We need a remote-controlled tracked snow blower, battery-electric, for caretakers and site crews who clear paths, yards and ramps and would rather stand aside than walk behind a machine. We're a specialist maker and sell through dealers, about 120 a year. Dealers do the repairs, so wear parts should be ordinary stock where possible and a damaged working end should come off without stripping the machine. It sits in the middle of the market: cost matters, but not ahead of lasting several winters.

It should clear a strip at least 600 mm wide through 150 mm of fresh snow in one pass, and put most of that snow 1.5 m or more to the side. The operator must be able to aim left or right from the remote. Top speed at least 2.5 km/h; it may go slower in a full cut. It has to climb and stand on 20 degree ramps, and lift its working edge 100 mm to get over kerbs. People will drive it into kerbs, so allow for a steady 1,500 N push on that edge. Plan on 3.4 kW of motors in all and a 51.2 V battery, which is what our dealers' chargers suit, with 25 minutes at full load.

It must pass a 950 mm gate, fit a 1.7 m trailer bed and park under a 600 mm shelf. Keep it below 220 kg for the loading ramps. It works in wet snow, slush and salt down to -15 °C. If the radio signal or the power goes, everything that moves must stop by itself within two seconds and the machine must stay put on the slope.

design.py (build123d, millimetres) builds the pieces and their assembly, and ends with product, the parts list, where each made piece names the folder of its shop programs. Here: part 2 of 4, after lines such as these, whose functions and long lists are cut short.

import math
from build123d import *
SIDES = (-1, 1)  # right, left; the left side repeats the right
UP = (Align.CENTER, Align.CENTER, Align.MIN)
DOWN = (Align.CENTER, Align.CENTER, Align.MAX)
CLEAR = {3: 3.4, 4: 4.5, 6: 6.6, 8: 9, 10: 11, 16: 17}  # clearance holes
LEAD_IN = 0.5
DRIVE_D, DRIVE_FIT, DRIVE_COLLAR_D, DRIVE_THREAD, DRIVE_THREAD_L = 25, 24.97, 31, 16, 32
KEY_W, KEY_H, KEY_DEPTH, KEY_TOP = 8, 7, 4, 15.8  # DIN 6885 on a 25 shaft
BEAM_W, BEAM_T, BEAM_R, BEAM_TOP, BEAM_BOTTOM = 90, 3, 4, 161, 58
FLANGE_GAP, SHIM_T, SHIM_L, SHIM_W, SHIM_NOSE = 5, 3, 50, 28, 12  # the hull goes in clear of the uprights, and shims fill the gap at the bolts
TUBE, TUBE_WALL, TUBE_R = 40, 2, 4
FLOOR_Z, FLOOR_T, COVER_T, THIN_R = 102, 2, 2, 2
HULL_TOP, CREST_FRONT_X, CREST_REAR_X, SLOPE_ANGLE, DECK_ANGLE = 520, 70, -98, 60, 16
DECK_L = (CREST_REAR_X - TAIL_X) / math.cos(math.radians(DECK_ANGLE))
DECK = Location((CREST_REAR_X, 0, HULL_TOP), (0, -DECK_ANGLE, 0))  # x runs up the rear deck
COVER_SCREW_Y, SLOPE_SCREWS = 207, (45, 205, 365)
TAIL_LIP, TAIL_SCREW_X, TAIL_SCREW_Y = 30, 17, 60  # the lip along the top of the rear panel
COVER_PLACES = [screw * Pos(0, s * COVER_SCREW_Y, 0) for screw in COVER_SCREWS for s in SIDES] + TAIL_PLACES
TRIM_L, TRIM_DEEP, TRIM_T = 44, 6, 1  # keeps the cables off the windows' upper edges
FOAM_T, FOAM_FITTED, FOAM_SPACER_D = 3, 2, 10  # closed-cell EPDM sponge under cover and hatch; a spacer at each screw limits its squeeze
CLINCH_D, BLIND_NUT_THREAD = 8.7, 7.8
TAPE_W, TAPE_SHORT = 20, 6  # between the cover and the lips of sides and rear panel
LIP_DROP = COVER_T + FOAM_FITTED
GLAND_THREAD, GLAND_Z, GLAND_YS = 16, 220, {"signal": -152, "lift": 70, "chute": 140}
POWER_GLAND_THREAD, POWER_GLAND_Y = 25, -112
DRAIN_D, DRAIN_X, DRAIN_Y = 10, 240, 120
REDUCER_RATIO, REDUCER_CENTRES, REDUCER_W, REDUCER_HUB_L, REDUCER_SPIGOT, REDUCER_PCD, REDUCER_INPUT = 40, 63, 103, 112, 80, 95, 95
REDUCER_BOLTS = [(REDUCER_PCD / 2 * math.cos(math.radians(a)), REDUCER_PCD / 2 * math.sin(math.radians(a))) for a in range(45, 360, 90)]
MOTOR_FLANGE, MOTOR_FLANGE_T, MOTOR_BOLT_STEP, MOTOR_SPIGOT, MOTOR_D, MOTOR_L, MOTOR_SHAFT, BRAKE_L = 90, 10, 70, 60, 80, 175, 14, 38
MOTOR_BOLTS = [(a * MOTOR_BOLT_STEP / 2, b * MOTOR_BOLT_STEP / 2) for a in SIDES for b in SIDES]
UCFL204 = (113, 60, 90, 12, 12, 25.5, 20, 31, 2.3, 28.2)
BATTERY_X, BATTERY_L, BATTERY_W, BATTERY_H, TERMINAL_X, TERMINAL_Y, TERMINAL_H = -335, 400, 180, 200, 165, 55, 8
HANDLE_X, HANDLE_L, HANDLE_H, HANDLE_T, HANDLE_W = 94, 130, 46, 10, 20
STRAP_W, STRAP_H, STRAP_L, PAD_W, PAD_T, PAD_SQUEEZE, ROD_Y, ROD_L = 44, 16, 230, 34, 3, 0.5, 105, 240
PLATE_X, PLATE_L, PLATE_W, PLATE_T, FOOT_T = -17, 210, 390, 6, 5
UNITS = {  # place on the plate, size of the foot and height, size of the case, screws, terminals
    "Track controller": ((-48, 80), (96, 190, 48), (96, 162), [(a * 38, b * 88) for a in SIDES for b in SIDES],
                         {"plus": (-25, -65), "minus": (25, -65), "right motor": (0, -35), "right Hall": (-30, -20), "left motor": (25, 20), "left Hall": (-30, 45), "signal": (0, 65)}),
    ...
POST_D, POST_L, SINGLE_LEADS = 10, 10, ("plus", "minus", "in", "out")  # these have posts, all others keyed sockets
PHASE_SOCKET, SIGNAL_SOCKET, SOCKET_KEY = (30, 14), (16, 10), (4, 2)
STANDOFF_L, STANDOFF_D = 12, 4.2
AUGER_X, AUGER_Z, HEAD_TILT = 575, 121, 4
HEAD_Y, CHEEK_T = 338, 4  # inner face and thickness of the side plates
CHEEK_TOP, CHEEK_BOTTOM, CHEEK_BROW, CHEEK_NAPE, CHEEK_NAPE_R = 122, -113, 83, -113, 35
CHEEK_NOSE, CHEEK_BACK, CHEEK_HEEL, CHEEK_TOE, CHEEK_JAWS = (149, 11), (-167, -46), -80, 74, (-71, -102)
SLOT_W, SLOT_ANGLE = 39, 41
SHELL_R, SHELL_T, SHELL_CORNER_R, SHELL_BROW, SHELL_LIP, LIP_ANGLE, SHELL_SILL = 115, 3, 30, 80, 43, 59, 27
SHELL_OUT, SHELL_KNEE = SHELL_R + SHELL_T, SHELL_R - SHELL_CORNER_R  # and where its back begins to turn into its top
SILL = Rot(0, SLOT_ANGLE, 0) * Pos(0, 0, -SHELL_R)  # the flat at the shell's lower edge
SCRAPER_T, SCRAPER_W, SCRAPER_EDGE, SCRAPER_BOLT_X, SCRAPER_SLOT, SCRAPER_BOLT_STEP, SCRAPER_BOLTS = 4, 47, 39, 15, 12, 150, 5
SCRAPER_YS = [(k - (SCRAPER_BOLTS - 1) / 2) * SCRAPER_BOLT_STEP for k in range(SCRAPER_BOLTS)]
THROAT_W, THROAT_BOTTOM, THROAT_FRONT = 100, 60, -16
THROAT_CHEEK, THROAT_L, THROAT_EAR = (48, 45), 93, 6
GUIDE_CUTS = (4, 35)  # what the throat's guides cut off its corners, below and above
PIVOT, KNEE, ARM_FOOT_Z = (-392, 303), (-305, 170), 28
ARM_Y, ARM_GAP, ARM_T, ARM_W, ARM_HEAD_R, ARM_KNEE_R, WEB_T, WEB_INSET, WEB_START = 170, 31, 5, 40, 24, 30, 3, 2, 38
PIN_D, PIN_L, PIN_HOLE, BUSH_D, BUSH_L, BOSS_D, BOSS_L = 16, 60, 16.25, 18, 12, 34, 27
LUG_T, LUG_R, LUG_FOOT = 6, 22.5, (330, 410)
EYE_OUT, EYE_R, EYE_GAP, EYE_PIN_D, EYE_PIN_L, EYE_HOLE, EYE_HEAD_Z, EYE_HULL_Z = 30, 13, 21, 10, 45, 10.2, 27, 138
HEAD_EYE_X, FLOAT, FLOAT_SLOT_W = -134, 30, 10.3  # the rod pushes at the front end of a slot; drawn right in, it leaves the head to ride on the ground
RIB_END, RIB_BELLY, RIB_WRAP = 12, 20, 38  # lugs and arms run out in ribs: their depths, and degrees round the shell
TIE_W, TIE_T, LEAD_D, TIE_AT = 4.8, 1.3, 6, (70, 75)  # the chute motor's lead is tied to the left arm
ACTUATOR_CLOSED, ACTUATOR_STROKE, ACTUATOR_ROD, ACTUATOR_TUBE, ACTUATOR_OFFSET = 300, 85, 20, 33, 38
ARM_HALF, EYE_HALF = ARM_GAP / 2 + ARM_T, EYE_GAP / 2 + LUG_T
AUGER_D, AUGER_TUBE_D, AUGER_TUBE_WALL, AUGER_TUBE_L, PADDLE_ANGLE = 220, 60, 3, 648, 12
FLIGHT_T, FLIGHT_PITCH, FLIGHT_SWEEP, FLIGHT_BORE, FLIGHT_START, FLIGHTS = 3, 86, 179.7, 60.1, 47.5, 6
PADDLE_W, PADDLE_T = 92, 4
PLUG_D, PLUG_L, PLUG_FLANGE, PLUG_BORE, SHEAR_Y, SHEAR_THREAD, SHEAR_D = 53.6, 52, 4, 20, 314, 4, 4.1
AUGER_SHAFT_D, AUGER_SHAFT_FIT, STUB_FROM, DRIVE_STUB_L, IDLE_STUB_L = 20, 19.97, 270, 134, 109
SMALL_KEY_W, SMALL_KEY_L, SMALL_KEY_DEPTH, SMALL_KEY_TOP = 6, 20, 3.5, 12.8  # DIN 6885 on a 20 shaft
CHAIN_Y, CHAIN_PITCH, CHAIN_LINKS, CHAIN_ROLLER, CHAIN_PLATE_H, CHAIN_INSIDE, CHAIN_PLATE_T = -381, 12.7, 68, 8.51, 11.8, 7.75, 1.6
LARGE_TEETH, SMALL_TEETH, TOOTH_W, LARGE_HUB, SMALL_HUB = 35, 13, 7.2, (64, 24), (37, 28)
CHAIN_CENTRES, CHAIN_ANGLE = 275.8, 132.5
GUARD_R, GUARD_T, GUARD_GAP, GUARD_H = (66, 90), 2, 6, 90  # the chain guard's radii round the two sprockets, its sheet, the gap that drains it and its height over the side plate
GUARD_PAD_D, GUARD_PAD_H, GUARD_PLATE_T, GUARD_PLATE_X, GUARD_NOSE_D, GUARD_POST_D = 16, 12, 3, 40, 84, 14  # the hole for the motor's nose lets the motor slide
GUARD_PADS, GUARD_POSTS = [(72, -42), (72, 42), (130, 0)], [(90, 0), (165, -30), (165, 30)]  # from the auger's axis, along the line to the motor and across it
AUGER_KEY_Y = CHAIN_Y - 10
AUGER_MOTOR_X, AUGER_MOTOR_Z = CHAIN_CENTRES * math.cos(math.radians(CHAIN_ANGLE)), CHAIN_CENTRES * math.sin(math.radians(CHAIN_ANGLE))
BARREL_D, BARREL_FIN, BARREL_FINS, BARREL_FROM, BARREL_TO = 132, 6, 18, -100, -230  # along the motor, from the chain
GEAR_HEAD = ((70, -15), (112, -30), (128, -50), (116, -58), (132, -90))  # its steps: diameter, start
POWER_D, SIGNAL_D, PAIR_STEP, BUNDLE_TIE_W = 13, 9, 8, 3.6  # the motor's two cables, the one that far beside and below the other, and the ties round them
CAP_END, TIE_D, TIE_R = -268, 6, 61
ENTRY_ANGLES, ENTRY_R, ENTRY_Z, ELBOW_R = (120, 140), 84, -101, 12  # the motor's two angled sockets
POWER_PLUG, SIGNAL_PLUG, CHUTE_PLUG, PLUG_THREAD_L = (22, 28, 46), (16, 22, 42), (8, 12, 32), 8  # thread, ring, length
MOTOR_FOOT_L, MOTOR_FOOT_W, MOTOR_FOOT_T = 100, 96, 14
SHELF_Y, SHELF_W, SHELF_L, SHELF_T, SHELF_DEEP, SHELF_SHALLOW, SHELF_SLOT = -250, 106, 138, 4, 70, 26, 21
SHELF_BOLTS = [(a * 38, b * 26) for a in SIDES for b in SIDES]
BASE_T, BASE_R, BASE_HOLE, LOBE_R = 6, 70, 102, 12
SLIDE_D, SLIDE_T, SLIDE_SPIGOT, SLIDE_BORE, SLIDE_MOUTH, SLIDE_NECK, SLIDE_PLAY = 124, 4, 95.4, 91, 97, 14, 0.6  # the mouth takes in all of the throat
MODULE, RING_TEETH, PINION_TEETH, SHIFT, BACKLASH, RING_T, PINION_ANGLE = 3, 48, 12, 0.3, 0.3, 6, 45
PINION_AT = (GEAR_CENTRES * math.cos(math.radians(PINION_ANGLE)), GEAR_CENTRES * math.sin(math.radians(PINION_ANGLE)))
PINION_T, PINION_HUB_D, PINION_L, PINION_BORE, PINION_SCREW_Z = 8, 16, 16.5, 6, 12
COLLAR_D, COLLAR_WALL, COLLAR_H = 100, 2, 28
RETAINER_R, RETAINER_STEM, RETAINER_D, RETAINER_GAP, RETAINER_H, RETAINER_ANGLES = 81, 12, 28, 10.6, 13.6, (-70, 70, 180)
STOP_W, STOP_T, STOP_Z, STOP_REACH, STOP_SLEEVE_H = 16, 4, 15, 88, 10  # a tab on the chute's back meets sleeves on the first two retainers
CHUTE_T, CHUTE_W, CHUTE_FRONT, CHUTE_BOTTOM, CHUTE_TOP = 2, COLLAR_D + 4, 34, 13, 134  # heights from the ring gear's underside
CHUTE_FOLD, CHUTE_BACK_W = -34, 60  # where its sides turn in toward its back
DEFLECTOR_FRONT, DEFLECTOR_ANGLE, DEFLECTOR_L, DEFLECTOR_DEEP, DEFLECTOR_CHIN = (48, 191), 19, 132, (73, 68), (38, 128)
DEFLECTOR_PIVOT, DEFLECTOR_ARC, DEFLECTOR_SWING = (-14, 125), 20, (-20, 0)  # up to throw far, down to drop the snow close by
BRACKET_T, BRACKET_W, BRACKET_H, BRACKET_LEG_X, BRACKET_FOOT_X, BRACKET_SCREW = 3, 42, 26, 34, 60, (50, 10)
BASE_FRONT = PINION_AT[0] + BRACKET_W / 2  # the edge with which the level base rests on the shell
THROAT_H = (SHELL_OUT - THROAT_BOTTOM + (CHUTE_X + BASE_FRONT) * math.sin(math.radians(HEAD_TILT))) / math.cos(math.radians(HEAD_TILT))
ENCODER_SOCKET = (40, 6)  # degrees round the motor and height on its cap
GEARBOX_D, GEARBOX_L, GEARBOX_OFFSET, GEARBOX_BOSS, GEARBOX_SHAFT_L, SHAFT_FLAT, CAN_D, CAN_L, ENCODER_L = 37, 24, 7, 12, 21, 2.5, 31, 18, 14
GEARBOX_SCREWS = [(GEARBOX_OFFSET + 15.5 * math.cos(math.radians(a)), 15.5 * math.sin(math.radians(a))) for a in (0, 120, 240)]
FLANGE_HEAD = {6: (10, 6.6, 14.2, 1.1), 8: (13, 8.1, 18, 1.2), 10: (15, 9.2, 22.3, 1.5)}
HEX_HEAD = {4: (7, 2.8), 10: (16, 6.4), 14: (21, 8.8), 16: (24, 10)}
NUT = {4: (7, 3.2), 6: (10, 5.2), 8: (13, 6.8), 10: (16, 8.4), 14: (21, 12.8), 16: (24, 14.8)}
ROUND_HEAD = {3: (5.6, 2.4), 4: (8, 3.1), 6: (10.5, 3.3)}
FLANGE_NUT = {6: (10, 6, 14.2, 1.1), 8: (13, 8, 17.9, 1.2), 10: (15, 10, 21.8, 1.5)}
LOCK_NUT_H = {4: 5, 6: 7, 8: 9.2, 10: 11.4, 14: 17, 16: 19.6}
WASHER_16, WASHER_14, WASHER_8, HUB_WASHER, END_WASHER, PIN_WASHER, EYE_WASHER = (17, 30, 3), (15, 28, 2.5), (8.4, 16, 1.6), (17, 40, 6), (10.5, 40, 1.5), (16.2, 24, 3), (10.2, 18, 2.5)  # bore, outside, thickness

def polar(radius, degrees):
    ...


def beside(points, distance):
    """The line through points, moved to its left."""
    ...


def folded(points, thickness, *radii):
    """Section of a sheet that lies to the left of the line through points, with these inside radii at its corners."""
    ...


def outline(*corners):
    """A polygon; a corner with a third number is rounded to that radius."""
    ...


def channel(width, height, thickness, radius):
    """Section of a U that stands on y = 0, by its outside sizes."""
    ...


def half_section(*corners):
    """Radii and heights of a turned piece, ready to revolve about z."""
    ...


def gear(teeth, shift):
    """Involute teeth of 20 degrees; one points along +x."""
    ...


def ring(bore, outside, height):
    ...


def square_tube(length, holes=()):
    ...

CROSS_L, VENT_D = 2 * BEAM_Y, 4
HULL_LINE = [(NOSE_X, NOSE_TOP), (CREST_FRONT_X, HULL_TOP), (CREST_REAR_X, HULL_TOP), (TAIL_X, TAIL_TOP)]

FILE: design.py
# ---------------------------------------------------------------- head

def make_side_plate():
    on_slot = lambda s, z: ((s * SLOT_W / 2 - z * math.cos(math.radians(SLOT_ANGLE))) / math.sin(math.radians(SLOT_ANGLE)), z)
    root = lambda s: tuple(polar(s * SLOT_W / 2, 90 - SLOT_ANGLE))[:2]
    with BuildPart() as plate:
        with BuildSketch(Plane.XZ):
            add(outline((CHEEK_BROW, CHEEK_TOP, 10), (CHEEK_NAPE, CHEEK_TOP, CHEEK_NAPE_R), (*CHEEK_BACK, 25), (CHEEK_HEEL, CHEEK_BOTTOM, 25), (CHEEK_TOE, CHEEK_BOTTOM, 4),
                        (*on_slot(-1, CHEEK_JAWS[1]), 2), root(-1), root(1), (*on_slot(1, CHEEK_JAWS[0]), 2), (*CHEEK_NOSE, 4)))
            Circle(SLOT_W / 2, mode=Mode.SUBTRACT)
            with PolarLocations(UCFL204[2] / 2, 2, 90 - SLOT_ANGLE):  # the face of a UCFL204 bearing
                Circle(CLEAR[10] / 2, mode=Mode.SUBTRACT)
        extrude(amount=CHEEK_T / 2, both=True)
    return plate.part


def make_housing_shell():
    wrap = 90 - SLOT_ANGLE
    corner = Vector(-SHELL_OUT, -SHELL_OUT * math.tan(math.radians(wrap / 2)))
    brow = Vector(SHELL_BROW, SHELL_OUT)
    line = [brow + polar(SHELL_LIP, -LIP_ANGLE), brow, (-SHELL_OUT, SHELL_OUT), corner, corner + polar(SHELL_SILL - corner.Y, -SLOT_ANGLE)]
    with BuildPart() as shell:
        extrude(Plane.XZ * folded(line, SHELL_T, SHELL_T, SHELL_CORNER_R, SHELL_R), amount=HEAD_Y, both=True)
        with Locations((THROAT_FRONT, 0, THROAT_BOTTOM)):
            Box(SHELL_OUT, THROAT_W + 0.3, SHELL_OUT, align=(Align.MAX, Align.CENTER, Align.MIN), mode=Mode.SUBTRACT)
        with Locations(*[SILL * Pos(SCRAPER_BOLT_X, y, 0) for y in SCRAPER_YS]):
            Cylinder(6 / 2, SHELL_T, align=DOWN, mode=Mode.SUBTRACT)  # for studs that lie flush inside
    return shell.part


def make_throat():  # carries the shell's back wall up into the chute
    with BuildPart() as throat:
        extrude(Location((-SHELL_T, 0, 0), (0, 0, -90)) * channel(THROAT_W, SHELL_T + THROAT_L, SHELL_T, SHELL_T), amount=THROAT_H, dir=(0, 0, 1))
        extrude(Plane.XZ * outline((3 * SHELL_T, 0), (THROAT_L, 0), (THROAT_L, THROAT_H - THROAT_EAR), THROAT_CHEEK), amount=THROAT_W, both=True, mode=Mode.SUBTRACT)
    return throat.part


GUIDE_LEAN = (GUIDE_CUTS[1] - GUIDE_CUTS[0]) / math.sqrt(2)


def make_throat_guide():  # gathers the snow from a corner of the throat into the round spout
    low, high = (cut / math.sqrt(2) for cut in GUIDE_CUTS)
    length = math.hypot(THROAT_H, GUIDE_LEAN)
    with BuildPart() as guide:
        extrude(outline((-low, 0), (low, 0), (high, length), (-high, length)), amount=SHELL_T, dir=(0, 0, 1))
    return guide.part


def shell_back():
    """What lies ahead of the shell's back, seen from the side."""
    with BuildSketch() as ahead_of_it:
        Circle(SHELL_OUT)
        add(outline((-SHELL_OUT, 0), (0, 0), (0, SHELL_OUT + 1), (-SHELL_OUT, SHELL_OUT + 1)))
    return ahead_of_it.sketch


def back_rib(top, *belly):
    """A rib down the shell's back, from this height round to the scraper, through the corners of its belly."""
    foot = [(*tuple(polar(SHELL_OUT + deep, 180 + RIB_WRAP * part))[:2], radius) for deep, part, radius in ((RIB_BELLY, 0.55, 30), (RIB_END, 1, 4), (-RIB_END, 1, 0))]
    return outline((RIB_END - SHELL_OUT, top), (-SHELL_OUT - RIB_END, top), *belly, *foot) - shell_back()


def make_head_lug():  # holds the actuator's rod
    foot = Vector(-SHELL_OUT, THROAT_BOTTOM)
    with BuildPart() as lug:
        with BuildSketch(Plane.XZ):
            add(back_rib(SHELL_OUT, *[(HEAD_EYE_X - FLOAT - EYE_R, EYE_HEAD_Z - s * EYE_R, EYE_R) for s in SIDES]))
            add(outline(foot, foot + Vector(math.tan(math.radians(HEAD_TILT)), 1) * (SHELL_OUT - THROAT_BOTTOM), (-SHELL_OUT, SHELL_OUT)))  # up to the throat
            with Locations((HEAD_EYE_X - FLOAT / 2, EYE_HEAD_Z)):
                SlotCenterToCenter(FLOAT, FLOAT_SLOT_W, mode=Mode.SUBTRACT)
        extrude(amount=LUG_T / 2, both=True)
    return lug.part


def make_scraper():
    with BuildPart() as blade:
        with BuildSketch():
            with Locations((SCRAPER_EDGE - SCRAPER_W / 2, 0)):
                Rectangle(SCRAPER_W, 2 * HEAD_Y - 12)
            with Locations(*[(SCRAPER_BOLT_X, y) for y in SCRAPER_YS]):
                SlotOverall(SCRAPER_SLOT, CLEAR[6], mode=Mode.SUBTRACT)
        extrude(amount=-SCRAPER_T)
    return blade.part


ARM_LINE = [Vector(PIVOT), Vector(KNEE), Vector(-SHELL_OUT, ARM_FOOT_Z)]
ARM_UPPER, ARM_LOWER = (ARM_LINE[1] - ARM_LINE[0]).normalized(), (ARM_LINE[2] - ARM_LINE[1]).normalized()


def make_arm_plate():
    with BuildPart() as plate:
        with BuildSketch(Plane.XZ):
            add(folded(beside([*ARM_LINE[:2], ARM_LINE[2] + ARM_LOWER * ARM_W], -ARM_W / 2), ARM_W, ARM_KNEE_R))
            with Locations(ARM_LINE[2]):
                Rectangle(3 * ARM_W, 4 * ARM_W, align=(Align.MIN, Align.CENTER), mode=Mode.SUBTRACT)
            add(back_rib(SHELL_KNEE, ARM_LINE[1] + ARM_LOWER * ((ARM_LINE[2] - ARM_LINE[1]).length - ARM_W)))
            with Locations(PIVOT):
                Circle(ARM_HEAD_R)
                Circle(PIN_HOLE / 2, mode=Mode.SUBTRACT)
        extrude(amount=ARM_T / 2, both=True)
    return plate.part


def make_arm_web():
    line = beside([ARM_LINE[0] + ARM_UPPER * WEB_START, ARM_LINE[1], ARM_LINE[2] - ARM_LOWER * ARM_W], ARM_W / 2 - WEB_INSET - WEB_T)
    with BuildPart() as web:
        extrude(Plane.XZ * folded(line, WEB_T, WEB_T), amount=ARM_GAP / 2, both=True)
    return web.part


ARM_TUBE_L, ARM_TUBE_TILT = 2 * (ARM_Y - ARM_GAP / 2 - ARM_T), math.degrees(math.atan2(-ARM_LOWER.Y, ARM_LOWER.X))
ARM_TUBE_AT = (ARM_LINE[1] + ARM_LOWER * TUBE).rotate(Axis.X, 90)


def make_arm_tube():
    return square_tube(ARM_TUBE_L, [(0, VENT_D)])


def make_motor_shelf():  # legs and top are welded round the shell's corner
    corner = SHELL_OUT - SHELL_KNEE
    reach = lambda down: corner - math.sqrt(corner ** 2 - (corner - down) ** 2)
    with BuildPart() as shelf:
        extrude(Plane((reach(SHELF_T + BEAM_R + 1), 0, 0), (0, -1, 0), (1, 0, 0)) * channel(SHELF_W, SHELF_DEEP, SHELF_T, BEAM_R), amount=SHELF_L + reach(SHELF_T + BEAM_R + 1), dir=(-1, 0, 0))
        extrude(Plane.XZ * outline((0, 0, corner), (0, -2 * SHELF_DEEP), (SHELF_L, -2 * SHELF_DEEP), (SHELF_L, 0)), amount=SHELF_W, both=True, mode=Mode.SUBTRACT)
        Box(reach(SHELF_T), SHELF_W - 2 * (SHELF_T + BEAM_R + 2), SHELF_T, align=(Align.MIN, Align.CENTER, Align.MAX))
        extrude(Plane.XZ * outline((-SHELF_L, -SHELF_SHALLOW), (-SHELF_L, -SHELF_DEEP), (-SHELF_L / 3, -SHELF_DEEP)), amount=SHELF_W, both=True, mode=Mode.SUBTRACT)
        with BuildSketch():
            with Locations(*[(AUGER_MOTOR_X + SHELL_OUT + x, y) for x, y in SHELF_BOLTS]):
                SlotOverall(SHELF_SLOT, CLEAR[8])  # the motor slides back to tighten the chain
        extrude(amount=-SHELF_T, mode=Mode.SUBTRACT)
    return shelf.part


def make_auger_tube():
    with BuildPart() as tube:
        Cylinder(AUGER_TUBE_D / 2, AUGER_TUBE_L)
        Hole(AUGER_TUBE_D / 2 - AUGER_TUBE_WALL)
        with Locations(*[Location((0, 0, s * SHEAR_Y), (90, 0, 0)) for s in SIDES]):
            Hole(SHEAR_D / 2)
    return tube.part


PLUG_HOLE_Z = SHEAR_Y - AUGER_TUBE_L / 2


def make_auger_hub():  # both hubs are reamed in line after welding, and the rotor is then balanced on its stubs by dressing the flights' rims
    r, bore, rim = PLUG_D / 2, PLUG_BORE / 2, AUGER_TUBE_D / 2 - 1
    with BuildPart() as hub:
        revolve(half_section((bore, LEAD_IN - PLUG_L), (bore + LEAD_IN, -PLUG_L), (r - 1, -PLUG_L), (r, 1 - PLUG_L), (r, 0), (rim, 0), (rim, PLUG_FLANGE), (bore + LEAD_IN, PLUG_FLANGE), (bore, PLUG_FLANGE - LEAD_IN)), Axis.Z)
        with Locations(Location((0, 0, PLUG_HOLE_Z), (90, 0, 0))):
            Hole(SHEAR_D / 2)
    return hub.part


def stub(length):
    """One end of the auger's shaft; z is measured from the auger's middle."""
    r, end = AUGER_SHAFT_FIT / 2, STUB_FROM + length
    with BuildPart() as shaft:
        revolve(half_section((0, STUB_FROM), (r - 1, STUB_FROM), (r, STUB_FROM + 1), (r, end - 1), (r - 1, end), (0, end)), Axis.Z)
        with Locations(Location((0, 0, SHEAR_Y), (90, 0, 0))):
            Hole(SHEAR_D / 2)
    return shaft.part


def make_idle_stub():
    return stub(IDLE_STUB_L)


def make_drive_stub():
    with BuildPart() as shaft:
        add(stub(DRIVE_STUB_L))
        with BuildSketch(Plane.YZ.offset(AUGER_SHAFT_D / 2 - SMALL_KEY_DEPTH)):
            with Locations((0, -AUGER_KEY_Y)):
                SlotOverall(SMALL_KEY_L, SMALL_KEY_W, rotation=90)
        extrude(amount=SMALL_KEY_W, mode=Mode.SUBTRACT)
    return shaft.part


def helix_band(inner, outer, low, high, degrees, hand):
    """A band between two radii that winds about z at the flights' pitch from +x; hand -1 is its mirror image."""
    with BuildPart() as band:
        with BuildSketch(Plane.XZ):
            with Locations((inner, low)):
                Rectangle(outer - inner, high - low, align=(Align.MIN, Align.MIN))
        with BuildLine():
            Helix(FLIGHT_PITCH, FLIGHT_PITCH * degrees / 360, (inner + outer) / 2)
        sweep(is_frenet=True)
        if hand < 0:
            mirror(about=Plane.XY, mode=Mode.REPLACE)
    return band.part


def make_left_flight():
    return helix_band(FLIGHT_BORE / 2, AUGER_D / 2, -FLIGHT_T / 2, FLIGHT_T / 2, FLIGHT_SWEEP, 1)


def make_right_flight():
    return helix_band(FLIGHT_BORE / 2, AUGER_D / 2, -FLIGHT_T / 2, FLIGHT_T / 2, FLIGHT_SWEEP, -1)


def make_paddle():
    with BuildPart() as paddle:
        extrude(Plane.XZ * outline((AUGER_TUBE_D / 2, -PADDLE_W / 2), (AUGER_D / 2, -PADDLE_W / 2, 2), (AUGER_D / 2, PADDLE_W / 2, 2), (AUGER_TUBE_D / 2, PADDLE_W / 2)), amount=PADDLE_T / 2, both=True)
    return paddle.part


def guard_outline(inset):
    """Round both sprockets, this far inside the chain guard's outer face; the large one is on +x."""
    small, large = (r - inset for r in GUARD_R)
    side = math.degrees(math.acos((small - large) / CHAIN_CENTRES))
    near, far = [polar(small, a) for a in (side, 180, -side)], [Vector(CHAIN_CENTRES, 0) + polar(large, a) for a in (-side, 0, side)]
    with BuildSketch() as shape:
        with BuildLine():
            ThreePointArc(*near)
            Line(near[2], far[0])
            ThreePointArc(*far)
            Line(far[2], near[0])
        make_face()
    return shape.sketch


def make_guard_pad():
    return ring(6, GUARD_PAD_D, GUARD_PAD_H)  # M6


def make_guard_plate():  # closes the guard behind the large sprocket
    with BuildPart() as plate:
        with BuildSketch():
            add(guard_outline(2 * GUARD_T))
            with Locations((GUARD_PLATE_X, 0)):
                Rectangle(CHAIN_CENTRES, CHAIN_CENTRES, align=(Align.MAX, Align.CENTER), mode=Mode.SUBTRACT)
            with Locations((CHAIN_CENTRES, 0)):
                Circle(GUARD_NOSE_D / 2, mode=Mode.SUBTRACT)
            with Locations(*GUARD_PADS):
                Circle(CLEAR[6] / 2, mode=Mode.SUBTRACT)
        extrude(amount=GUARD_PLATE_T)
    return plate.part


def make_guard_post():  # stands between the chain's two runs and carries the cover
    length = GUARD_H - GUARD_T - GUARD_PAD_H - GUARD_PLATE_T
    with BuildPart() as pillar:
        Cylinder(GUARD_POST_D / 2, length, align=UP)
        with Locations((0, 0, length)):
            Cylinder(6 / 2, 18, align=DOWN, mode=Mode.SUBTRACT)  # M6
    return pillar.part


def make_guard_rim():  # a strip, rolled round and welded to the face
    with BuildPart() as rim:
        extrude(guard_outline(0) - guard_outline(GUARD_T), amount=GUARD_H - GUARD_T - GUARD_GAP, dir=(0, 0, 1))
    return rim.part


def make_guard_face():
    with BuildPart() as face:
        extrude(guard_outline(0), amount=GUARD_T, dir=(0, 0, 1))
        with Locations(*GUARD_POSTS):
            Hole(CLEAR[6] / 2)
    return face.part


# ---------------------------------------------------------------- chute

RETAINERS = len(RETAINER_ANGLES)
BASE_TAPS = [tuple(polar(RETAINER_R, angle))[:2] for angle in RETAINER_ANGLES] + [(PINION_AT[0] + s * BRACKET_SCREW[1], PINION_AT[1] + BRACKET_SCREW[0]) for s in SIDES]


def make_chute_base():
    far = PINION_AT[1] + BRACKET_FOOT_X + 2
    with BuildPart() as base:
        with BuildSketch():
            Circle(BASE_R)
            with Locations(*[Location(polar(RETAINER_R / 2, angle), (0, 0, angle)) for angle in RETAINER_ANGLES]):
                SlotCenterToCenter(RETAINER_R, 2 * LOBE_R)
            add(outline((0, 0), (BASE_R - 5, 0), (BASE_FRONT, PINION_AT[1], 20), (BASE_FRONT, far, 5), (BASE_FRONT - BRACKET_W, far, 5), (0, BASE_R - 10)))
            Circle(BASE_HOLE / 2, mode=Mode.SUBTRACT)
            with Locations(*BASE_TAPS):
                Circle(6 / 2, mode=Mode.SUBTRACT)  # M6
        extrude(amount=BASE_T)
    return base.part


SLIDE_FOOT = BASE_T - 1


def make_slide_ring():
    r, foot, bore, top = SLIDE_SPIGOT / 2, (BASE_HOLE - SLIDE_PLAY) / 2, SLIDE_BORE / 2, SLIDE_T + SLIDE_NECK
    with BuildPart() as slide:
        revolve(half_section((SLIDE_MOUTH / 2, -SLIDE_FOOT), (foot - 1, -SLIDE_FOOT), (foot, 1 - SLIDE_FOOT), (foot, 0), (SLIDE_D / 2, 0), (SLIDE_D / 2, SLIDE_T), (r, SLIDE_T), (r, top - 1), (r - 1, top), (bore, top), (bore, SLIDE_T)), Axis.Z)
    return slide.part


def make_retainer():
    with BuildPart() as retainer:
        revolve(half_section((CLEAR[6] / 2, 0), (RETAINER_STEM / 2, 0), (RETAINER_STEM / 2, RETAINER_GAP), (RETAINER_D / 2, RETAINER_GAP), (RETAINER_D / 2, RETAINER_H), (CLEAR[6] / 2, RETAINER_H)), Axis.Z)
    return retainer.part


def make_ring_gear():
    with BuildPart() as wheel:
        extrude(gear(RING_TEETH, -SHIFT), amount=RING_T, dir=(0, 0, 1))
        Hole(COLLAR_D / 2 + 0.15)
    return wheel.part


def make_chute_collar():
    return ring(COLLAR_D - 2 * COLLAR_WALL, COLLAR_D, COLLAR_H)


def make_pinion():
    r = PINION_BORE / 2
    with BuildPart() as pinion:
        extrude(gear(PINION_TEETH, SHIFT), amount=PINION_T, dir=(0, 0, 1))
        Cylinder(PINION_HUB_D / 2, PINION_L, align=UP)
        revolve(half_section((0, 0), (r, 0), (r, PINION_L - LEAD_IN), (r + LEAD_IN, PINION_L), (0, PINION_L)), Axis.Z, mode=Mode.SUBTRACT)
        with Locations(Location((0, 0, PINION_SCREW_Z), (0, -90, 0))):
            Cylinder(4 / 2, PINION_HUB_D, align=UP, mode=Mode.SUBTRACT)  # M4 set screw
    return pinion.part


DEFLECTOR_BOLTS = [Vector(DEFLECTOR_PIVOT), Vector(DEFLECTOR_PIVOT) - Vector(0, DEFLECTOR_ARC)]


def make_chute():
    half = [(CHUTE_FRONT, CHUTE_W / 2), (CHUTE_FOLD, CHUTE_W / 2), (-CHUTE_W / 2, CHUTE_BACK_W / 2)]
    with BuildPart() as chute:
        extrude(Pos(0, 0, CHUTE_BOTTOM) * folded(half + [(x, -y) for x, y in half[::-1]], CHUTE_T, THIN_R), amount=CHUTE_TOP - CHUTE_BOTTOM, dir=(0, 0, 1))
        with Locations(Plane.XZ):
            with Locations(*DEFLECTOR_BOLTS):
                Hole(CLINCH_D / 2)
    return chute.part


def make_chute_stop():
    with BuildPart() as tab:
        extrude(outline((-CHUTE_W / 2, -STOP_W / 2), (-CHUTE_W / 2, STOP_W / 2), (-STOP_REACH, STOP_W / 2, 3), (-STOP_REACH, -STOP_W / 2, 3)), amount=STOP_T, dir=(0, 0, 1))
    return tab.part


def make_deflector():
    top = Location((DEFLECTOR_FRONT[0], 0, DEFLECTOR_FRONT[1]), (0, -DEFLECTOR_ANGLE, 0))
    side = outline((0, 1), (-DEFLECTOR_L, 1), (-DEFLECTOR_L, -8), (-DEFLECTOR_CHIN[1], -DEFLECTOR_DEEP[1], 3), (-DEFLECTOR_CHIN[0], -DEFLECTOR_DEEP[0], 3), (0, -8))
    with BuildPart() as hood:
        extrude(top * (Plane((0, 0, 0), (0, -1, 0), (1, 0, 0)) * channel(CHUTE_W + 2 * CHUTE_T, DEFLECTOR_DEEP[0] + 1, CHUTE_T, THIN_R)), amount=DEFLECTOR_L, dir=-Plane(top).x_dir)
        extrude(top * (Plane.XZ * side), amount=CHUTE_W, both=True, mode=Mode.INTERSECT)
        with BuildSketch(Plane.XZ):
            with Locations(DEFLECTOR_PIVOT):
                Circle(CLEAR[6] / 2)
                SlotArc(Edge.make_circle(DEFLECTOR_ARC, start_angle=270 + DEFLECTOR_SWING[0], end_angle=270 + DEFLECTOR_SWING[1]), CLEAR[6])
        extrude(amount=CHUTE_W, both=True, mode=Mode.SUBTRACT)
    return hood.part


def make_chute_motor_bracket():
    with BuildPart() as bracket:
        extrude(Plane.XZ * folded([(GEARBOX_OFFSET, BRACKET_H - BRACKET_T), (BRACKET_LEG_X, BRACKET_H - BRACKET_T), (BRACKET_LEG_X, 0), (BRACKET_FOOT_X, 0)], BRACKET_T, BRACKET_T), amount=BRACKET_W / 2, both=True)
        with BuildSketch(Plane.XY.offset(BRACKET_H)):
            with Locations((GEARBOX_OFFSET, 0)):
                Circle(BRACKET_W / 2)
        extrude(amount=-BRACKET_T)
        Hole(GEARBOX_BOSS / 2 + 0.2)  # the face of a 37 mm gear motor
        with Locations(*GEARBOX_SCREWS):
            Hole(CLEAR[3] / 2)
        with Locations(*[(BRACKET_SCREW[0], s * BRACKET_SCREW[1]) for s in SIDES]):
            Hole(CLEAR[6] / 2)
    return bracket.part


# ---------------------------------------------------------------- standard parts

def hexagon(across, height, both=False):
    r, corner = across / 2, min(across / 16, height / 4)
    with BuildPart() as prism:
        with BuildSketch():
            RegularPolygon(r, 6, major_radius=False)
        extrude(amount=height)
        foot = [(0.98 * r, 0), (1.2 * r, 1.4 * corner)] if both else [(1.2 * r, 0)]
        revolve(half_section((0, 0), *foot, (1.2 * r, height - 1.4 * corner), (0.98 * r, height), (0, height)), Axis.Z, mode=Mode.INTERSECT)
    return prism.part


def shank(d, length):
    tip = min(0.12 * d, 0.6)
    return half_section((0, 0), (d / 2, 0), (d / 2, tip - length), (d / 2 - tip, -length), (0, -length))


def flanged(across, height, flange, edge):
    with BuildPart() as head:
        add(hexagon(across, height))
        revolve(half_section((0, 0), (flange / 2, 0), (flange / 2, edge), (0.45 * across, edge + (flange - across) / 4), (0, edge + (flange - across) / 4)), Axis.Z)
    return head.part


def flange_bolt(d, length):
    with BuildPart() as bolt:
        add(flanged(*FLANGE_HEAD[d]))
        revolve(shank(d, length), Axis.Z)
    return bolt.part


def flange_nut(d):
    with BuildPart() as nut:
        add(flanged(*FLANGE_NUT[d]))
        Hole(d / 2)
    return nut.part


def hex_bolt(d, length):
    with BuildPart() as bolt:
        add(hexagon(*HEX_HEAD[d]))
        revolve(shank(d, length), Axis.Z)
    return bolt.part


def hex_nut(d, across, height, insert=0):
    with BuildPart() as nut:
        add(hexagon(across, height, both=True))
        if insert:
            revolve(half_section((0, height), (0.47 * across, height), (0.4 * across, insert), (0, insert)), Axis.Z)
        Hole(d / 2)
    return nut.part


def lock_nut(d):
    return hex_nut(d, *NUT[d], LOCK_NUT_H[d])

def round_screw(d, length):
    """Button head in M6."""
    across, height = ROUND_HEAD[d]
    rim, crown = (0.15 * height, 0.2 * across) if d == 6 else (0.45 * height, 0.3 * across)
    with BuildPart() as screw:
        revolve(half_section((0, 0), (across / 2, 0), (across / 2, rim), (0.43 * across, (rim + height) / 2), (crown, height), (0, height)), Axis.Z)
        revolve(shank(d, length), Axis.Z)
        with BuildSketch(Plane.XY.offset(height)):
            if d == 6:
                RegularPolygon(2, 6, major_radius=False)
            else:
                Rectangle(d, d / 4)
                Rectangle(d / 4, d)
        extrude(amount=-0.6 * height, mode=Mode.SUBTRACT)
    return screw.part


def socket_screw(d, length, key, head=0):
    """A cap screw, or without a head a set screw."""
    with BuildPart() as screw:
        revolve(shank(d, length), Axis.Z)
        if head:
            Cylinder(head / 2, d, align=UP)
        with BuildSketch(Plane.XY.offset(d if head else 0)):
            RegularPolygon(key / 2, 6, major_radius=False)
        extrude(amount=-d / 2, mode=Mode.SUBTRACT)
    return screw.part


def threaded_rod():
    with BuildPart() as rod:
        revolve(shank(8, ROD_L), Axis.Z)
    return rod.part


def parallel_key(width, height, length):
    """Lies along z, with its underside on x = 0."""
    with BuildPart() as key:
        with BuildSketch(Plane.YZ):
            SlotOverall(length, width, rotation=90)
        extrude(amount=height)
    return key.part


def clevis_pin(d, length, head, height, hole, end):
    with BuildPart() as pin:
        revolve(half_section((0, height), (head / 2 - 1, height), (head / 2, height - 1), (head / 2, 0), (d / 2, 0), (d / 2, hole / 2 - length), (d / 2 - hole / 4, -length), (0, -length)), Axis.Z)
        with Locations(Location((0, 0, end - length), (0, 90, 0))):
            Hole(hole / 2)
    return pin.part


def split_pin(hole, pin):
    """As fitted through a pin along z: the eye on +x, the legs opened on -x."""
    leg, foot = 0.35 * hole, pin / 2 + hole / 4
    with BuildPart() as wire:
        with BuildSketch():
            Rectangle(2 * foot, 2 * leg)
            with Locations((foot + 0.8 * hole, 0)):
                Circle(0.9 * hole)
                Circle(0.9 * hole - leg, mode=Mode.SUBTRACT)
            for s in SIDES:
                with Locations(Location((-foot, s * leg / 2, 0), (0, 0, -s * 55))):
                    Rectangle(2.2 * hole, leg, align=(Align.MAX, Align.CENTER))
                    Circle(leg / 2)
        extrude(amount=leg, both=True)
    return wire.part


def stepped_ring(bore, *steps):
    """A ring from (diameter, from, to) steps."""
    with BuildPart() as sleeve:
        revolve(half_section((bore / 2, steps[0][1]), *[(d / 2, z) for d, low, high in steps for z in (low, high)], (bore / 2, steps[-1][2])), Axis.Z)
    return sleeve.part


def cable_gland():
    with BuildPart() as gland:
        add(hexagon(19, 3.5))
        revolve(half_section((0, -8), (GLAND_THREAD / 2, -8), (GLAND_THREAD / 2, 1), (7.6, 1), (7.6, 5.5), (10.6, 5.5), (10.6, 19), (7.6, 25), (0, 25)), Axis.Z)
        Hole(5.1)
    return gland.part


def power_gland():
    r = POWER_GLAND_THREAD / 2
    with BuildPart() as gland:
        add(hexagon(30, 7))
        revolve(half_section((0, -9), (r, -9), (r, 8), (14.4, 8), (14.4, 21), (9.7, 30), (0, 30)), Axis.Z)
        Hole(POWER_D / 2 + 0.1)
    return gland.part


def sealing_tape():  # one length along each side and one across the tail, glued butt to butt
    line = beside([Vector(HULL_LINE[0]) + polar(TAPE_SHORT, 180 - SLOPE_ANGLE), *HULL_LINE[1:3], Vector(HULL_LINE[3]) + polar(TAIL_SCREW_X, DECK_ANGLE)], LIP_DROP - FOAM_T)
    with BuildPart() as tape:
        for s in SIDES:
            extrude(Plane.XZ.offset(s * COVER_SCREW_Y) * folded(line, FOAM_T, THIN_R), amount=TAPE_W / 2, both=True)
        with Locations(DECK * Pos(TAIL_SCREW_X - DECK_L, 0, -LIP_DROP)):
            Box(TAPE_W, 2 * COVER_SCREW_Y + TAPE_W, FOAM_T, align=UP)
        with Locations(*COVER_PLACES):
            Cylinder(FOAM_SPACER_D / 2, 2 * LIP_DROP, align=DOWN, mode=Mode.SUBTRACT)
    return tape.part


def drain_valve():  # a rubber duckbill, which lets water out and none in
    r, lip = DRAIN_D / 2, DRAIN_D / 2 + 2
    with BuildPart() as valve:
        revolve(half_section((r - 2, 1), (lip, 1), (lip, 0), (r, 0), (r, -FLOOR_T), (lip - 1, -FLOOR_T), (r - 1, -6), (1.5, -14), (0, -14), (0, -12), (r - 2, -6)), Axis.Z)
    return valve.part


def stay_shim():
    with BuildPart() as shim:
        with BuildSketch():
            with Locations((SHIM_NOSE - SHIM_L / 2, 0)):
                RectangleRounded(SHIM_L, SHIM_W, 3)
            with Locations((SHIM_NOSE, 0)):
                SlotCenterToCenter(2 * SHIM_NOSE, CLEAR[10], mode=Mode.SUBTRACT)
        extrude(amount=SHIM_T)
    return shim.part


def clinch_stud(d, length):  # its flush head, which sinks into the sheet, is left out
    with BuildPart() as stud:
        revolve(shank(d, length), Axis.Z)
        mirror(about=Plane.XY, mode=Mode.REPLACE)
    return stud.part


def cable_plug(thread, d, length):
    """A keyed round plug; its ring screws onto the socket, and the cable leaves along z."""
    r = d / 2
    with BuildPart() as plug:
        revolve(half_section((thread / 2, 0), (r - LEAD_IN, 0), (r, LEAD_IN), (r, 14), (r - 2, 15), (r - 2, length - 8), (0.6 * r, length), (0, length), (0, PLUG_THREAD_L), (thread / 2, PLUG_THREAD_L)), Axis.Z)
    return plug.part


def blind_nut():  # its clinching ring, which locks it in the sheet, is left out
    with BuildPart() as nut:
        add(stepped_ring(6, (CLINCH_D, -0.9, 0), (11, 0, 4), (7.8, 4, BLIND_NUT_THREAD)))
        with Locations((0, 0, BLIND_NUT_THREAD)):
            Cylinder(7.8 / 2, 4, align=UP)
    return nut.part


def edge_trim():
    with BuildPart() as trim:
        with Locations((TRIM_T, 0, -COVER_T / 2)):
            Box(TRIM_DEEP, TRIM_L, COVER_T + 2 * TRIM_T, align=(Align.MAX, Align.CENTER, Align.CENTER))
        Box(TRIM_DEEP, TRIM_L, COVER_T, align=(Align.MAX, Align.CENTER, Align.MAX), mode=Mode.SUBTRACT)
    return trim.part


LEAD_OFF = ARM_W / 2 - WEB_INSET + LEAD_D / 2  # from the arm's middle to the lead on its web


def cable_tie():
    bundle = outline(*[(s * ARM_HALF, -ARM_W / 2) for s in SIDES], (ARM_HALF, ARM_W / 2), *[(-s, LEAD_OFF + LEAD_D / 2) for s in SIDES], (-ARM_HALF, ARM_W / 2))
    with BuildPart() as tie:
        with BuildSketch():
            add(bundle)
            offset(amount=TIE_T)
            add(bundle, mode=Mode.SUBTRACT)
        extrude(amount=TIE_W / 2, both=True)
        with Locations((0, -ARM_W / 2, 0)):
            Box(6, 5, TIE_W + 3, align=(Align.CENTER, Align.MIN, Align.CENTER))
    return tie.part


def bundle_tie():
    step = math.hypot(PAIR_STEP, PAIR_STEP)
    side = math.degrees(math.acos((POWER_D - SIGNAL_D) / 2 / step))
    with BuildPart() as tie:
        with BuildSketch():
            for grow, mode in ((TIE_T, Mode.ADD), (0, Mode.SUBTRACT)):
                large, small = ([Vector(x, 0) + polar(d / 2 + grow, angle) for angle in (side, middle, -side)] for x, d, middle in ((0, POWER_D, 180), (step, SIGNAL_D, 0)))
                with BuildLine():
                    ThreePointArc(*large)
                    ThreePointArc(*small)
                    Line(large[0], small[0])
                    Line(large[2], small[2])
                make_face(mode=mode)
        extrude(amount=BUNDLE_TIE_W / 2, both=True)
    return tie.part


def standoff():  # its flush head, which sinks into the wall, is left out
    with BuildPart() as pillar:
        Cylinder(STANDOFF_D / 2, STANDOFF_L, align=UP)
        with Locations((0, 0, STANDOFF_L)):
            Cylinder(3 / 2, 6, align=DOWN, mode=Mode.SUBTRACT)
    return pillar.part


def flange_housing(length, width, spacing, hole, flange, height, bore, ring_l, ring_from, ring_d):
    """An oval flange bearing's housing with the insert's outer ring."""
    end = (length - spacing) / 2
    corner = lambda s, x, r: Vector(x, 0) + polar(r, s * math.degrees(math.acos((width / 2 - end) / (spacing / 2))))
    with BuildPart() as housing:
        with BuildSketch():
            add(outline(corner(-1, 0, width / 2), corner(-1, spacing / 2, end), corner(1, spacing / 2, end), corner(1, 0, width / 2)))
            with Locations((spacing / 2, 0)):
                Circle(end)
                Circle(hole / 2, mode=Mode.SUBTRACT)
            mirror(about=Plane.YZ)
            Circle(width / 2)
        extrude(amount=flange)
        revolve(half_section((0, flange), (width / 2 - 1, flange), (0.46 * width, height), (0.38 * width, height), (0.38 * width, height - 2), (0, height - 2)), Axis.Z)
        with Locations(Location((0, 0, (flange + height) / 2), (0, 0, 50)) * Rot(0, 90, 0)):
            Cylinder(3, width / 2 + 6, align=UP)  # grease nipple
        Cylinder(0.4 * width, flange / 2, align=UP, mode=Mode.SUBTRACT)
        Hole(ring_d / 2 + 0.05)
    return housing.part


def flange_insert(length, width, spacing, hole, flange, height, bore, ring_l, ring_from, ring_d):
    """Its inner ring, tapped for two grub screws."""
    with BuildPart() as inner:
        with Locations((0, 0, ring_from)):
            Cylinder(ring_d / 2, ring_l, align=UP)
        with Locations(*grub_places(ring_from + ring_l)):
            Cylinder(6 / 2, ring_d, align=UP, mode=Mode.SUBTRACT)
        Hole(bore / 2)
    return inner.part


def grub_places(end):
    return [Location((0, 0, end - 4.4), (0, 0, turn)) * Rot(0, 90, 0) for turn in (60, -60)]


def pitch_radius(teeth):
    return CHAIN_PITCH / 2 / math.sin(math.pi / teeth)


def chain_sprocket(teeth, hub, bore, keyway, set_screw=False):
    """08B-1, the teeth about z = 0; a gap and the keyway lie on +x."""
    r, tip, half = pitch_radius(teeth), pitch_radius(teeth) + 0.3 * CHAIN_ROLLER, TOOTH_W / 2
    with BuildSketch() as gap:
        with Locations((r, 0)):
            Circle(0.51 * CHAIN_ROLLER)
        add(outline((r - 1.5, -4), (r + 5, -7), (r + 5, 7), (r - 1.5, 4)))
    with BuildPart() as wheel:
        revolve(half_section((0, -half), (r - 3, -half), (tip, 1.5 - half), (tip, half - 1.5), (r - 3, half), (hub[0] / 2, half), (hub[0] / 2, hub[1] - half - 1), (hub[0] / 2 - 1, hub[1] - half), (0, hub[1] - half)), Axis.Z)
        with BuildSketch():
            with PolarLocations(0, teeth):
                add(gap.sketch)
            Circle(bore / 2)
            Rectangle(keyway[1], keyway[0], align=(Align.MIN, Align.CENTER))
        extrude(amount=hub[1], both=True, mode=Mode.SUBTRACT)
        if set_screw:
            with Locations(Location((0, 0, hub[1] / 2), (0, 90, 0))):
                Cylinder(6 / 2, hub[0], align=UP, mode=Mode.SUBTRACT)
    return wheel.part


CHAIN_MEETS = 90 - math.degrees(math.asin((pitch_radius(SMALL_TEETH) - pitch_radius(LARGE_TEETH)) / CHAIN_CENTRES))
CHAIN_RUN = CHAIN_CENTRES * math.sin(math.radians(CHAIN_MEETS)) / CHAIN_PITCH  # in pitches
CHAIN_PHASE = (CHAIN_ANGLE + CHAIN_MEETS + PADDLE_ANGLE) * SMALL_TEETH / 360 % 1
LARGE_TURN = CHAIN_ANGLE + CHAIN_MEETS - (CHAIN_PHASE - CHAIN_RUN) * 360 / LARGE_TEETH


def chain_pin(s):
    """Where the pin lies that is s pitches from the small sprocket, which stands at the origin; the large one is on +x."""
    wrap, small, large = LARGE_TEETH * CHAIN_MEETS / 180, pitch_radius(SMALL_TEETH), pitch_radius(LARGE_TEETH)
    if s < CHAIN_RUN:
        return polar(small, CHAIN_MEETS) + polar(s * CHAIN_PITCH, CHAIN_MEETS - 90)
    if s < CHAIN_RUN + wrap:
        return Vector(CHAIN_CENTRES, 0) + polar(large, CHAIN_MEETS - (s - CHAIN_RUN) * 360 / LARGE_TEETH)
    if s < 2 * CHAIN_RUN + wrap:
        return polar(small, -CHAIN_MEETS) + polar((2 * CHAIN_RUN + wrap - s) * CHAIN_PITCH, 90 - CHAIN_MEETS)
    return polar(small, CHAIN_MEETS + (CHAIN_LINKS - s) * 360 / SMALL_TEETH)


def roller_chain():
    pins = [chain_pin(CHAIN_PHASE + k) for k in range(CHAIN_LINKS)]
    links = [Location((a + b) / 2, (0, 0, math.degrees(math.atan2((b - a).Y, (b - a).X)))) for a, b in zip(pins, pins[1:] + pins[:1])]
    with BuildPart() as chain:
        for layer in (0, 1):
            with BuildSketch(Plane.XY.offset(CHAIN_INSIDE / 2 + layer * CHAIN_PLATE_T)):
                with Locations(*links[layer::2]):
                    SlotCenterToCenter(CHAIN_PITCH, CHAIN_PLATE_H - layer)
            extrude(amount=CHAIN_PLATE_T)
        with Locations(*pins):
            Cylinder(CHAIN_ROLLER / 2, CHAIN_INSIDE / 2, align=UP)
            Cylinder(CHAIN_ROLLER / 4, CHAIN_INSIDE + 0.75, align=UP)
        mirror(about=Plane.XY)
    return chain.part


# ---------------------------------------------------------------- bought drives

WORM = Location(Plane((-REDUCER_INPUT, -REDUCER_CENTRES, 0), (0, 0, 1), (-1, 0, 0)))  # the reducer's input face, z toward the motor
WORM_D, WORM_L, WHEEL_W, OUTPUT_D, CASE, CASE_DROP, MOTOR_SHAFT_L, MOTOR_KEY = 26, 150, 24, 40, 144, 30, 30, (9, 5)
MOTOR_OUTLETS = {"motor": 45, "Hall": 150, "brake": 205}  # along the track motor


def reducer_case():
    with BuildPart() as case:
        with BuildSketch():
            with Locations((0, -CASE_DROP / 2)):
                RectangleRounded(CASE, CASE + CASE_DROP, 18)
        extrude(amount=REDUCER_W / 2 - 8, both=True)
        Cylinder(REDUCER_PCD / 2 + 9, REDUCER_W)
        Cylinder(REDUCER_SPIGOT / 2, REDUCER_W + 5)
        with Locations(WORM):
            Cylinder(MOTOR_SPIGOT / 2 + 4, REDUCER_INPUT - CASE / 2, align=DOWN)
            Box(MOTOR_FLANGE, MOTOR_FLANGE, MOTOR_FLANGE_T, align=DOWN)
            Cylinder(MOTOR_SPIGOT / 2 + 0.03, 4, align=DOWN, mode=Mode.SUBTRACT)
            Cylinder(WORM_D / 2 + 0.05, WORM_L + 4.2, align=DOWN, mode=Mode.SUBTRACT)
            with Locations(*MOTOR_BOLTS):
                Cylinder(6 / 2, MOTOR_FLANGE_T, align=DOWN, mode=Mode.SUBTRACT)
        Cylinder(REDUCER_CENTRES - WORM_D / 2 + 1, WHEEL_W + 0.2, mode=Mode.SUBTRACT)
        Hole(OUTPUT_D / 2 + 0.05)
        with Locations(*[(x, y, s * REDUCER_W / 2) for x, y in REDUCER_BOLTS for s in SIDES]):
            Cylinder(8 / 2, 2 * 16, mode=Mode.SUBTRACT)
    return case.part


def reducer_output():
    with BuildPart() as wheel:
        Cylinder(OUTPUT_D / 2, REDUCER_HUB_L)
        Cylinder(REDUCER_CENTRES - WORM_D / 2 - 0.3, WHEEL_W)
        Hole(DRIVE_D / 2)
        Box(KEY_TOP, KEY_W, REDUCER_HUB_L, align=(Align.MIN, Align.CENTER, Align.CENTER), mode=Mode.SUBTRACT)
    return wheel.part


def keyed_shaft(d, key, play=0):
    with BuildSketch() as section:
        Circle(d / 2 + play)
        Rectangle(key[0] + play, key[1], align=(Align.MIN, Align.CENTER))
    return section.sketch


def reducer_worm():
    with BuildPart() as worm:
        with Locations((0, 0, -4.1)):
            Cylinder(WORM_D / 2, WORM_L, align=DOWN)
        extrude(keyed_shaft(MOTOR_SHAFT, MOTOR_KEY, 0.02), amount=-MOTOR_SHAFT_L - 5, mode=Mode.SUBTRACT)
    return worm.part


def track_motor():
    with BuildPart() as motor:
        Box(MOTOR_FLANGE, MOTOR_FLANGE, MOTOR_FLANGE_T, align=UP)
        end = MOTOR_FLANGE_T + MOTOR_L
        revolve(half_section((0, -3), (MOTOR_SPIGOT / 2 - LEAD_IN, -3), (MOTOR_SPIGOT / 2, LEAD_IN - 3), (MOTOR_SPIGOT / 2, 1), (MOTOR_D / 2, 1), (MOTOR_D / 2, end), (MOTOR_D / 2 - 2, end), (MOTOR_D / 2 - 2, end + BRAKE_L, 4), (0, end + BRAKE_L)), Axis.Z)
        with Locations(*[Location((0, 0, z), (90, 0, 0)) for z in MOTOR_OUTLETS.values()]):
            Cylinder(9, MOTOR_D / 2 + POST_L, align=UP)
        with Locations(*MOTOR_BOLTS):
            Hole(CLEAR[6] / 2)
        revolve(half_section((0, -3), (MOTOR_SHAFT / 2 + 1.55, -3), (MOTOR_SHAFT / 2 + 1.55, 20), (MOTOR_D / 4 + 0.3, 20), (MOTOR_D / 4 + 0.3, MOTOR_L), (0, MOTOR_L)), Axis.Z, mode=Mode.SUBTRACT)
    return motor.part


def track_rotor():
    with BuildPart() as rotor:
        extrude(Pos(0, 0, -4) * keyed_shaft(MOTOR_SHAFT, MOTOR_KEY), amount=4 - MOTOR_SHAFT_L)
        revolve(half_section((0, -4), (MOTOR_SHAFT / 2 + 1.5, -4), (MOTOR_SHAFT / 2 + 1.5, 20.1), (MOTOR_D / 4, 20.1), (MOTOR_D / 4, MOTOR_L - 0.1), (0, MOTOR_L - 0.1)), Axis.Z)
    return rotor.part


def auger_gear_head():
    ends = [z for _, z in GEAR_HEAD[1:]] + [BARREL_FROM]
    foot = Vector(0, SHELL_OUT - AUGER_MOTOR_Z, CHAIN_Y - SHELF_Y)
    with BuildPart() as head:
        revolve(half_section((0, GEAR_HEAD[0][1]), *[(d / 2, z) for (d, start), end in zip(GEAR_HEAD, ends) for z in (start, end)], (0, BARREL_FROM)), Axis.Z)
        with Locations((0, 0, ends[2])):
            with PolarLocations(TIE_R, 6):
                Cylinder(TIE_D / 2, ends[2] - ends[3], align=DOWN)
        with Locations(foot):
            Box(MOTOR_FOOT_L, MOTOR_FOOT_T, MOTOR_FOOT_W, align=(Align.CENTER, Align.MIN, Align.CENTER))
            with Locations(*[Location((x, 0, z), (-90, 0, 0)) for x, z in SHELF_BOLTS]):
                Cylinder(8 / 2, MOTOR_FOOT_T, align=UP, mode=Mode.SUBTRACT)
        with Locations((0, foot.Y, BARREL_FROM)):
            Box(MOTOR_FOOT_L / 2, -foot.Y, foot.Z + MOTOR_FOOT_W / 2 - BARREL_FROM, align=(Align.CENTER, Align.MIN, Align.MIN))
        revolve(half_section((0, 0), (DRIVE_COLLAR_D / 2 + 0.05, 0), (DRIVE_COLLAR_D / 2 + 0.05, -40), (25.2, -40), (25.2, -60), (0, -60)), Axis.Z, mode=Mode.SUBTRACT)
    return head.part


def motor_socket(thread):
    """Rises from the motor along x and turns along z."""
    with BuildPart() as elbow:
        with BuildLine():
            FilletPolyline((0, 0, ELBOW_R + PLUG_THREAD_L), (0, 0, 0), (BARREL_D / 2 - ENTRY_R, 0, 0), radius=ELBOW_R)
        with BuildSketch(Plane.XY.offset(ELBOW_R + PLUG_THREAD_L)):
            Circle(thread / 2)
        sweep()
    return elbow.part


def auger_motor_barrel():
    with BuildPart() as barrel:
        with BuildSketch(Plane.XY.offset(BARREL_FROM)):
            Circle(BARREL_D / 2 - BARREL_FIN)
            with PolarLocations(BARREL_D / 2 - BARREL_FIN / 2 - 1, BARREL_FINS):
                Rectangle(BARREL_FIN + 2, 12)
        extrude(amount=BARREL_TO - BARREL_FROM)
    return barrel.part


def auger_motor_cap():  # houses the spring brake
    r = BARREL_D / 2
    with BuildPart() as cap:
        revolve(half_section((0, BARREL_TO), (r, BARREL_TO), (r, BARREL_TO - 10), (r - 3, BARREL_TO - 10), (r - 3, CAP_END, 12), (0, CAP_END)), Axis.Z)
    return cap.part


LARGE_FACE = LARGE_HUB[1] - TOOTH_W / 2
MOTOR_TIP = LARGE_FACE + WASHER_16[2] + LOCK_NUT_H[DRIVE_THREAD] + 2


def auger_motor_shaft():
    seat, tip = -TOOTH_W / 2, MOTOR_TIP
    with BuildPart() as shaft:
        extrude(Pos(0, 0, seat) * keyed_shaft(DRIVE_D - 0.02, (KEY_TOP - 0.3, KEY_W)), amount=LARGE_HUB[1] - 1)
        revolve(half_section((0, -59.9), (25, -59.9), (25, -40.1), (DRIVE_COLLAR_D / 2, -40.1), (DRIVE_COLLAR_D / 2, seat), (DRIVE_THREAD / 2, seat), (DRIVE_THREAD / 2, tip - 1.5), (DRIVE_THREAD / 2 - 1.5, tip), (3, tip), (0, tip - 5)), Axis.Z)
    return shaft.part


def chute_gearbox():
    with BuildPart() as box:
        with Locations((GEARBOX_OFFSET, 0)):
            Cylinder(GEARBOX_D / 2, GEARBOX_L, align=UP)
            Cylinder(CAN_D / 2, GEARBOX_L + CAN_L, align=UP)
        Cylinder(GEARBOX_BOSS / 2, 6, align=DOWN)
        revolve(half_section((0, -6), (PINION_BORE / 2 + 0.03, -6), (PINION_BORE / 2 + 0.03, 6), (6, 6), (6, 10), (0, 10)), Axis.Z, mode=Mode.SUBTRACT)
        with Locations(*GEARBOX_SCREWS):
            Cylinder(3 / 2, 4, align=UP, mode=Mode.SUBTRACT)
    return box.part


ENCODER_PLUG = Location((GEARBOX_OFFSET, 0, GEARBOX_L + CAN_L + ENCODER_SOCKET[1]), (0, 0, ENCODER_SOCKET[0])) * Location((CAN_D / 2, 0, 0), (0, 90, 0))


def chute_encoder():
    with BuildPart() as cap:
        with Locations((GEARBOX_OFFSET, 0, GEARBOX_L + CAN_L)):
            Cylinder(CAN_D / 2 - 2, ENCODER_L, align=UP)
        fillet(cap.edges().sort_by(Axis.Z)[-1], 2)
        with Locations(ENCODER_PLUG):
            Cylinder(CHUTE_PLUG[0] / 2, 2 * PLUG_THREAD_L)
    return cap.part


def chute_motor_shaft():
    r = PINION_BORE / 2 - 0.01
    with BuildPart() as shaft:
        revolve(half_section((0, -GEARBOX_SHAFT_L), (r, -GEARBOX_SHAFT_L), (r, 6.1), (5.9, 6.1), (5.9, 9.9), (0, 9.9)), Axis.Z)
        with Locations((-SHAFT_FLAT, 0, -GEARBOX_SHAFT_L)):
            Box(r, 2 * r, GEARBOX_SHAFT_L - 7, align=(Align.MAX, Align.CENTER, Align.MIN), mode=Mode.SUBTRACT)
    return shaft.part


ROD_NOSE, ROD_INSIDE, ACTUATOR_MOTOR = 48, 130, (38, 105)


def actuator_eye():
    with BuildPart() as eye:
        with Locations(Plane.XZ):
            Cylinder(ACTUATOR_ROD / 2, ACTUATOR_ROD)
    return eye.part


def actuator_body():
    d, front = ACTUATOR_MOTOR
    with BuildPart() as body:
        add(actuator_eye())
        Box(EYE_R + 4, ACTUATOR_ROD - 2, ACTUATOR_ROD - 4, align=(Align.MIN, Align.CENTER, Align.CENTER))
        with BuildSketch(Plane.YZ.offset(EYE_R + 4)):
            with Locations((0, ACTUATOR_OFFSET / 2)):
                SlotCenterToCenter(ACTUATOR_OFFSET, d + 2, rotation=90)
        extrude(amount=28)
        with Locations(Plane.YZ.offset(EYE_R + 4)):
            Cylinder(ACTUATOR_TUBE / 2, ACTUATOR_CLOSED - ROD_NOSE - EYE_R - 4, align=UP)
            with Locations((0, ACTUATOR_OFFSET)):
                Cylinder(d / 2, front - EYE_R - 4, align=UP)
        with Locations(Plane.YZ.offset(ACTUATOR_CLOSED - ROD_NOSE)):
            Cylinder(ACTUATOR_ROD / 2 + 0.05, ROD_INSIDE, align=DOWN, mode=Mode.SUBTRACT)
        with Locations(Plane.XZ):
            Hole(EYE_PIN_D / 2 + 0.05)
    return body.part


def actuator_rod():
    with BuildPart() as rod:
        with Locations(Plane.YZ.offset(ACTUATOR_ROD / 2)):
            Cylinder(ACTUATOR_ROD / 2, ACTUATOR_ROD / 2 + ROD_NOSE + ROD_INSIDE, align=DOWN)
        with Locations(Plane.XZ):
            Hole(EYE_PIN_D / 2 + 0.05)
    return rod.part


# ---------------------------------------------------------------- bought electrics

FUSE_REACH, FUSE_BAR_T, FUSE_STUD, BLADE_X, BLADE_Y, BLADE_H = 45, 3, 24, 22, 14, 16
AUX_Y = 15  # the disconnect's small contact
SWITCH_BODY, SWITCH_STUD_X, COLLAR, KNOB = (84, 50, 46), 22, (36, 38), (54, 78, 34)
CHARGE_POLES = {name: polar(5, angle) for name, angle in (("plus", 150), ("minus", 30), ("lock", 270))}
WHIP_OUT, WHIP_L = 20, 112


def battery():
    with BuildPart() as pack:
        with BuildSketch():
            RectangleRounded(BATTERY_L, BATTERY_W, 8)
        extrude(amount=BATTERY_H)
        chamfer(pack.edges().group_by(Axis.Z)[0], 2)
        with Locations(*[(-TERMINAL_X, s * TERMINAL_Y, BATTERY_H + TERMINAL_H) for s in SIDES]):
            Cylinder(11, TERMINAL_H, align=DOWN)
            Cylinder(8 / 2, 16, align=DOWN, mode=Mode.SUBTRACT)
        for s in SIDES:
            extrude(Plane.XZ * Location((s * HANDLE_X, BATTERY_H + HANDLE_H, 0), (0, 0, 180)) * channel(HANDLE_L, HANDLE_H, HANDLE_T, HANDLE_T), amount=HANDLE_W / 2, both=True)
    return pack.part


def terminal_bar(fuse):
    """The main fuse and two blade fuses on their bar, or a cable lug."""
    with BuildPart() as bar:
        with BuildSketch():
            with Locations((FUSE_REACH / 2, 0)):
                SlotCenterToCenter(FUSE_REACH, 20)
            Circle(WASHER_8[0] / 2, mode=Mode.SUBTRACT)
        extrude(amount=FUSE_BAR_T)
        with Locations((FUSE_REACH, 0, FUSE_BAR_T)):
            Box(22, 20, 12, align=UP)
            if fuse:
                Cylinder(4, FUSE_STUD, align=UP)
        if fuse:
            with Locations(*[(BLADE_X, s * BLADE_Y, 0) for s in SIDES]):
                Box(20, 12, BLADE_H, align=UP)
    return bar.part


def boxed_unit(name):
    _, (length, width, height), case, screws, terminals = UNITS[name]
    with BuildPart() as unit:
        with BuildSketch():
            RectangleRounded(length, width, 4)
            with Locations(*screws):
                Circle(CLEAR[4] / 2, mode=Mode.SUBTRACT)
        extrude(amount=FOOT_T)
        with BuildSketch():
            RectangleRounded(*case, 6)
        extrude(amount=height)
        for terminal, (x, y) in terminals.items():
            with Locations((x, y, height)):
                if terminal in SINGLE_LEADS:
                    Cylinder(POST_D / 2, POST_L, align=UP)
                else:  # drawn with its plug in it
                    long, wide = PHASE_SOCKET if "motor" in terminal else SIGNAL_SOCKET
                    Box(long, wide, POST_L, align=UP)
                    with Locations((long / 4, wide / 2)):
                        Box(*SOCKET_KEY, POST_L, align=(Align.CENTER, Align.MIN, Align.MIN))
    return unit.part
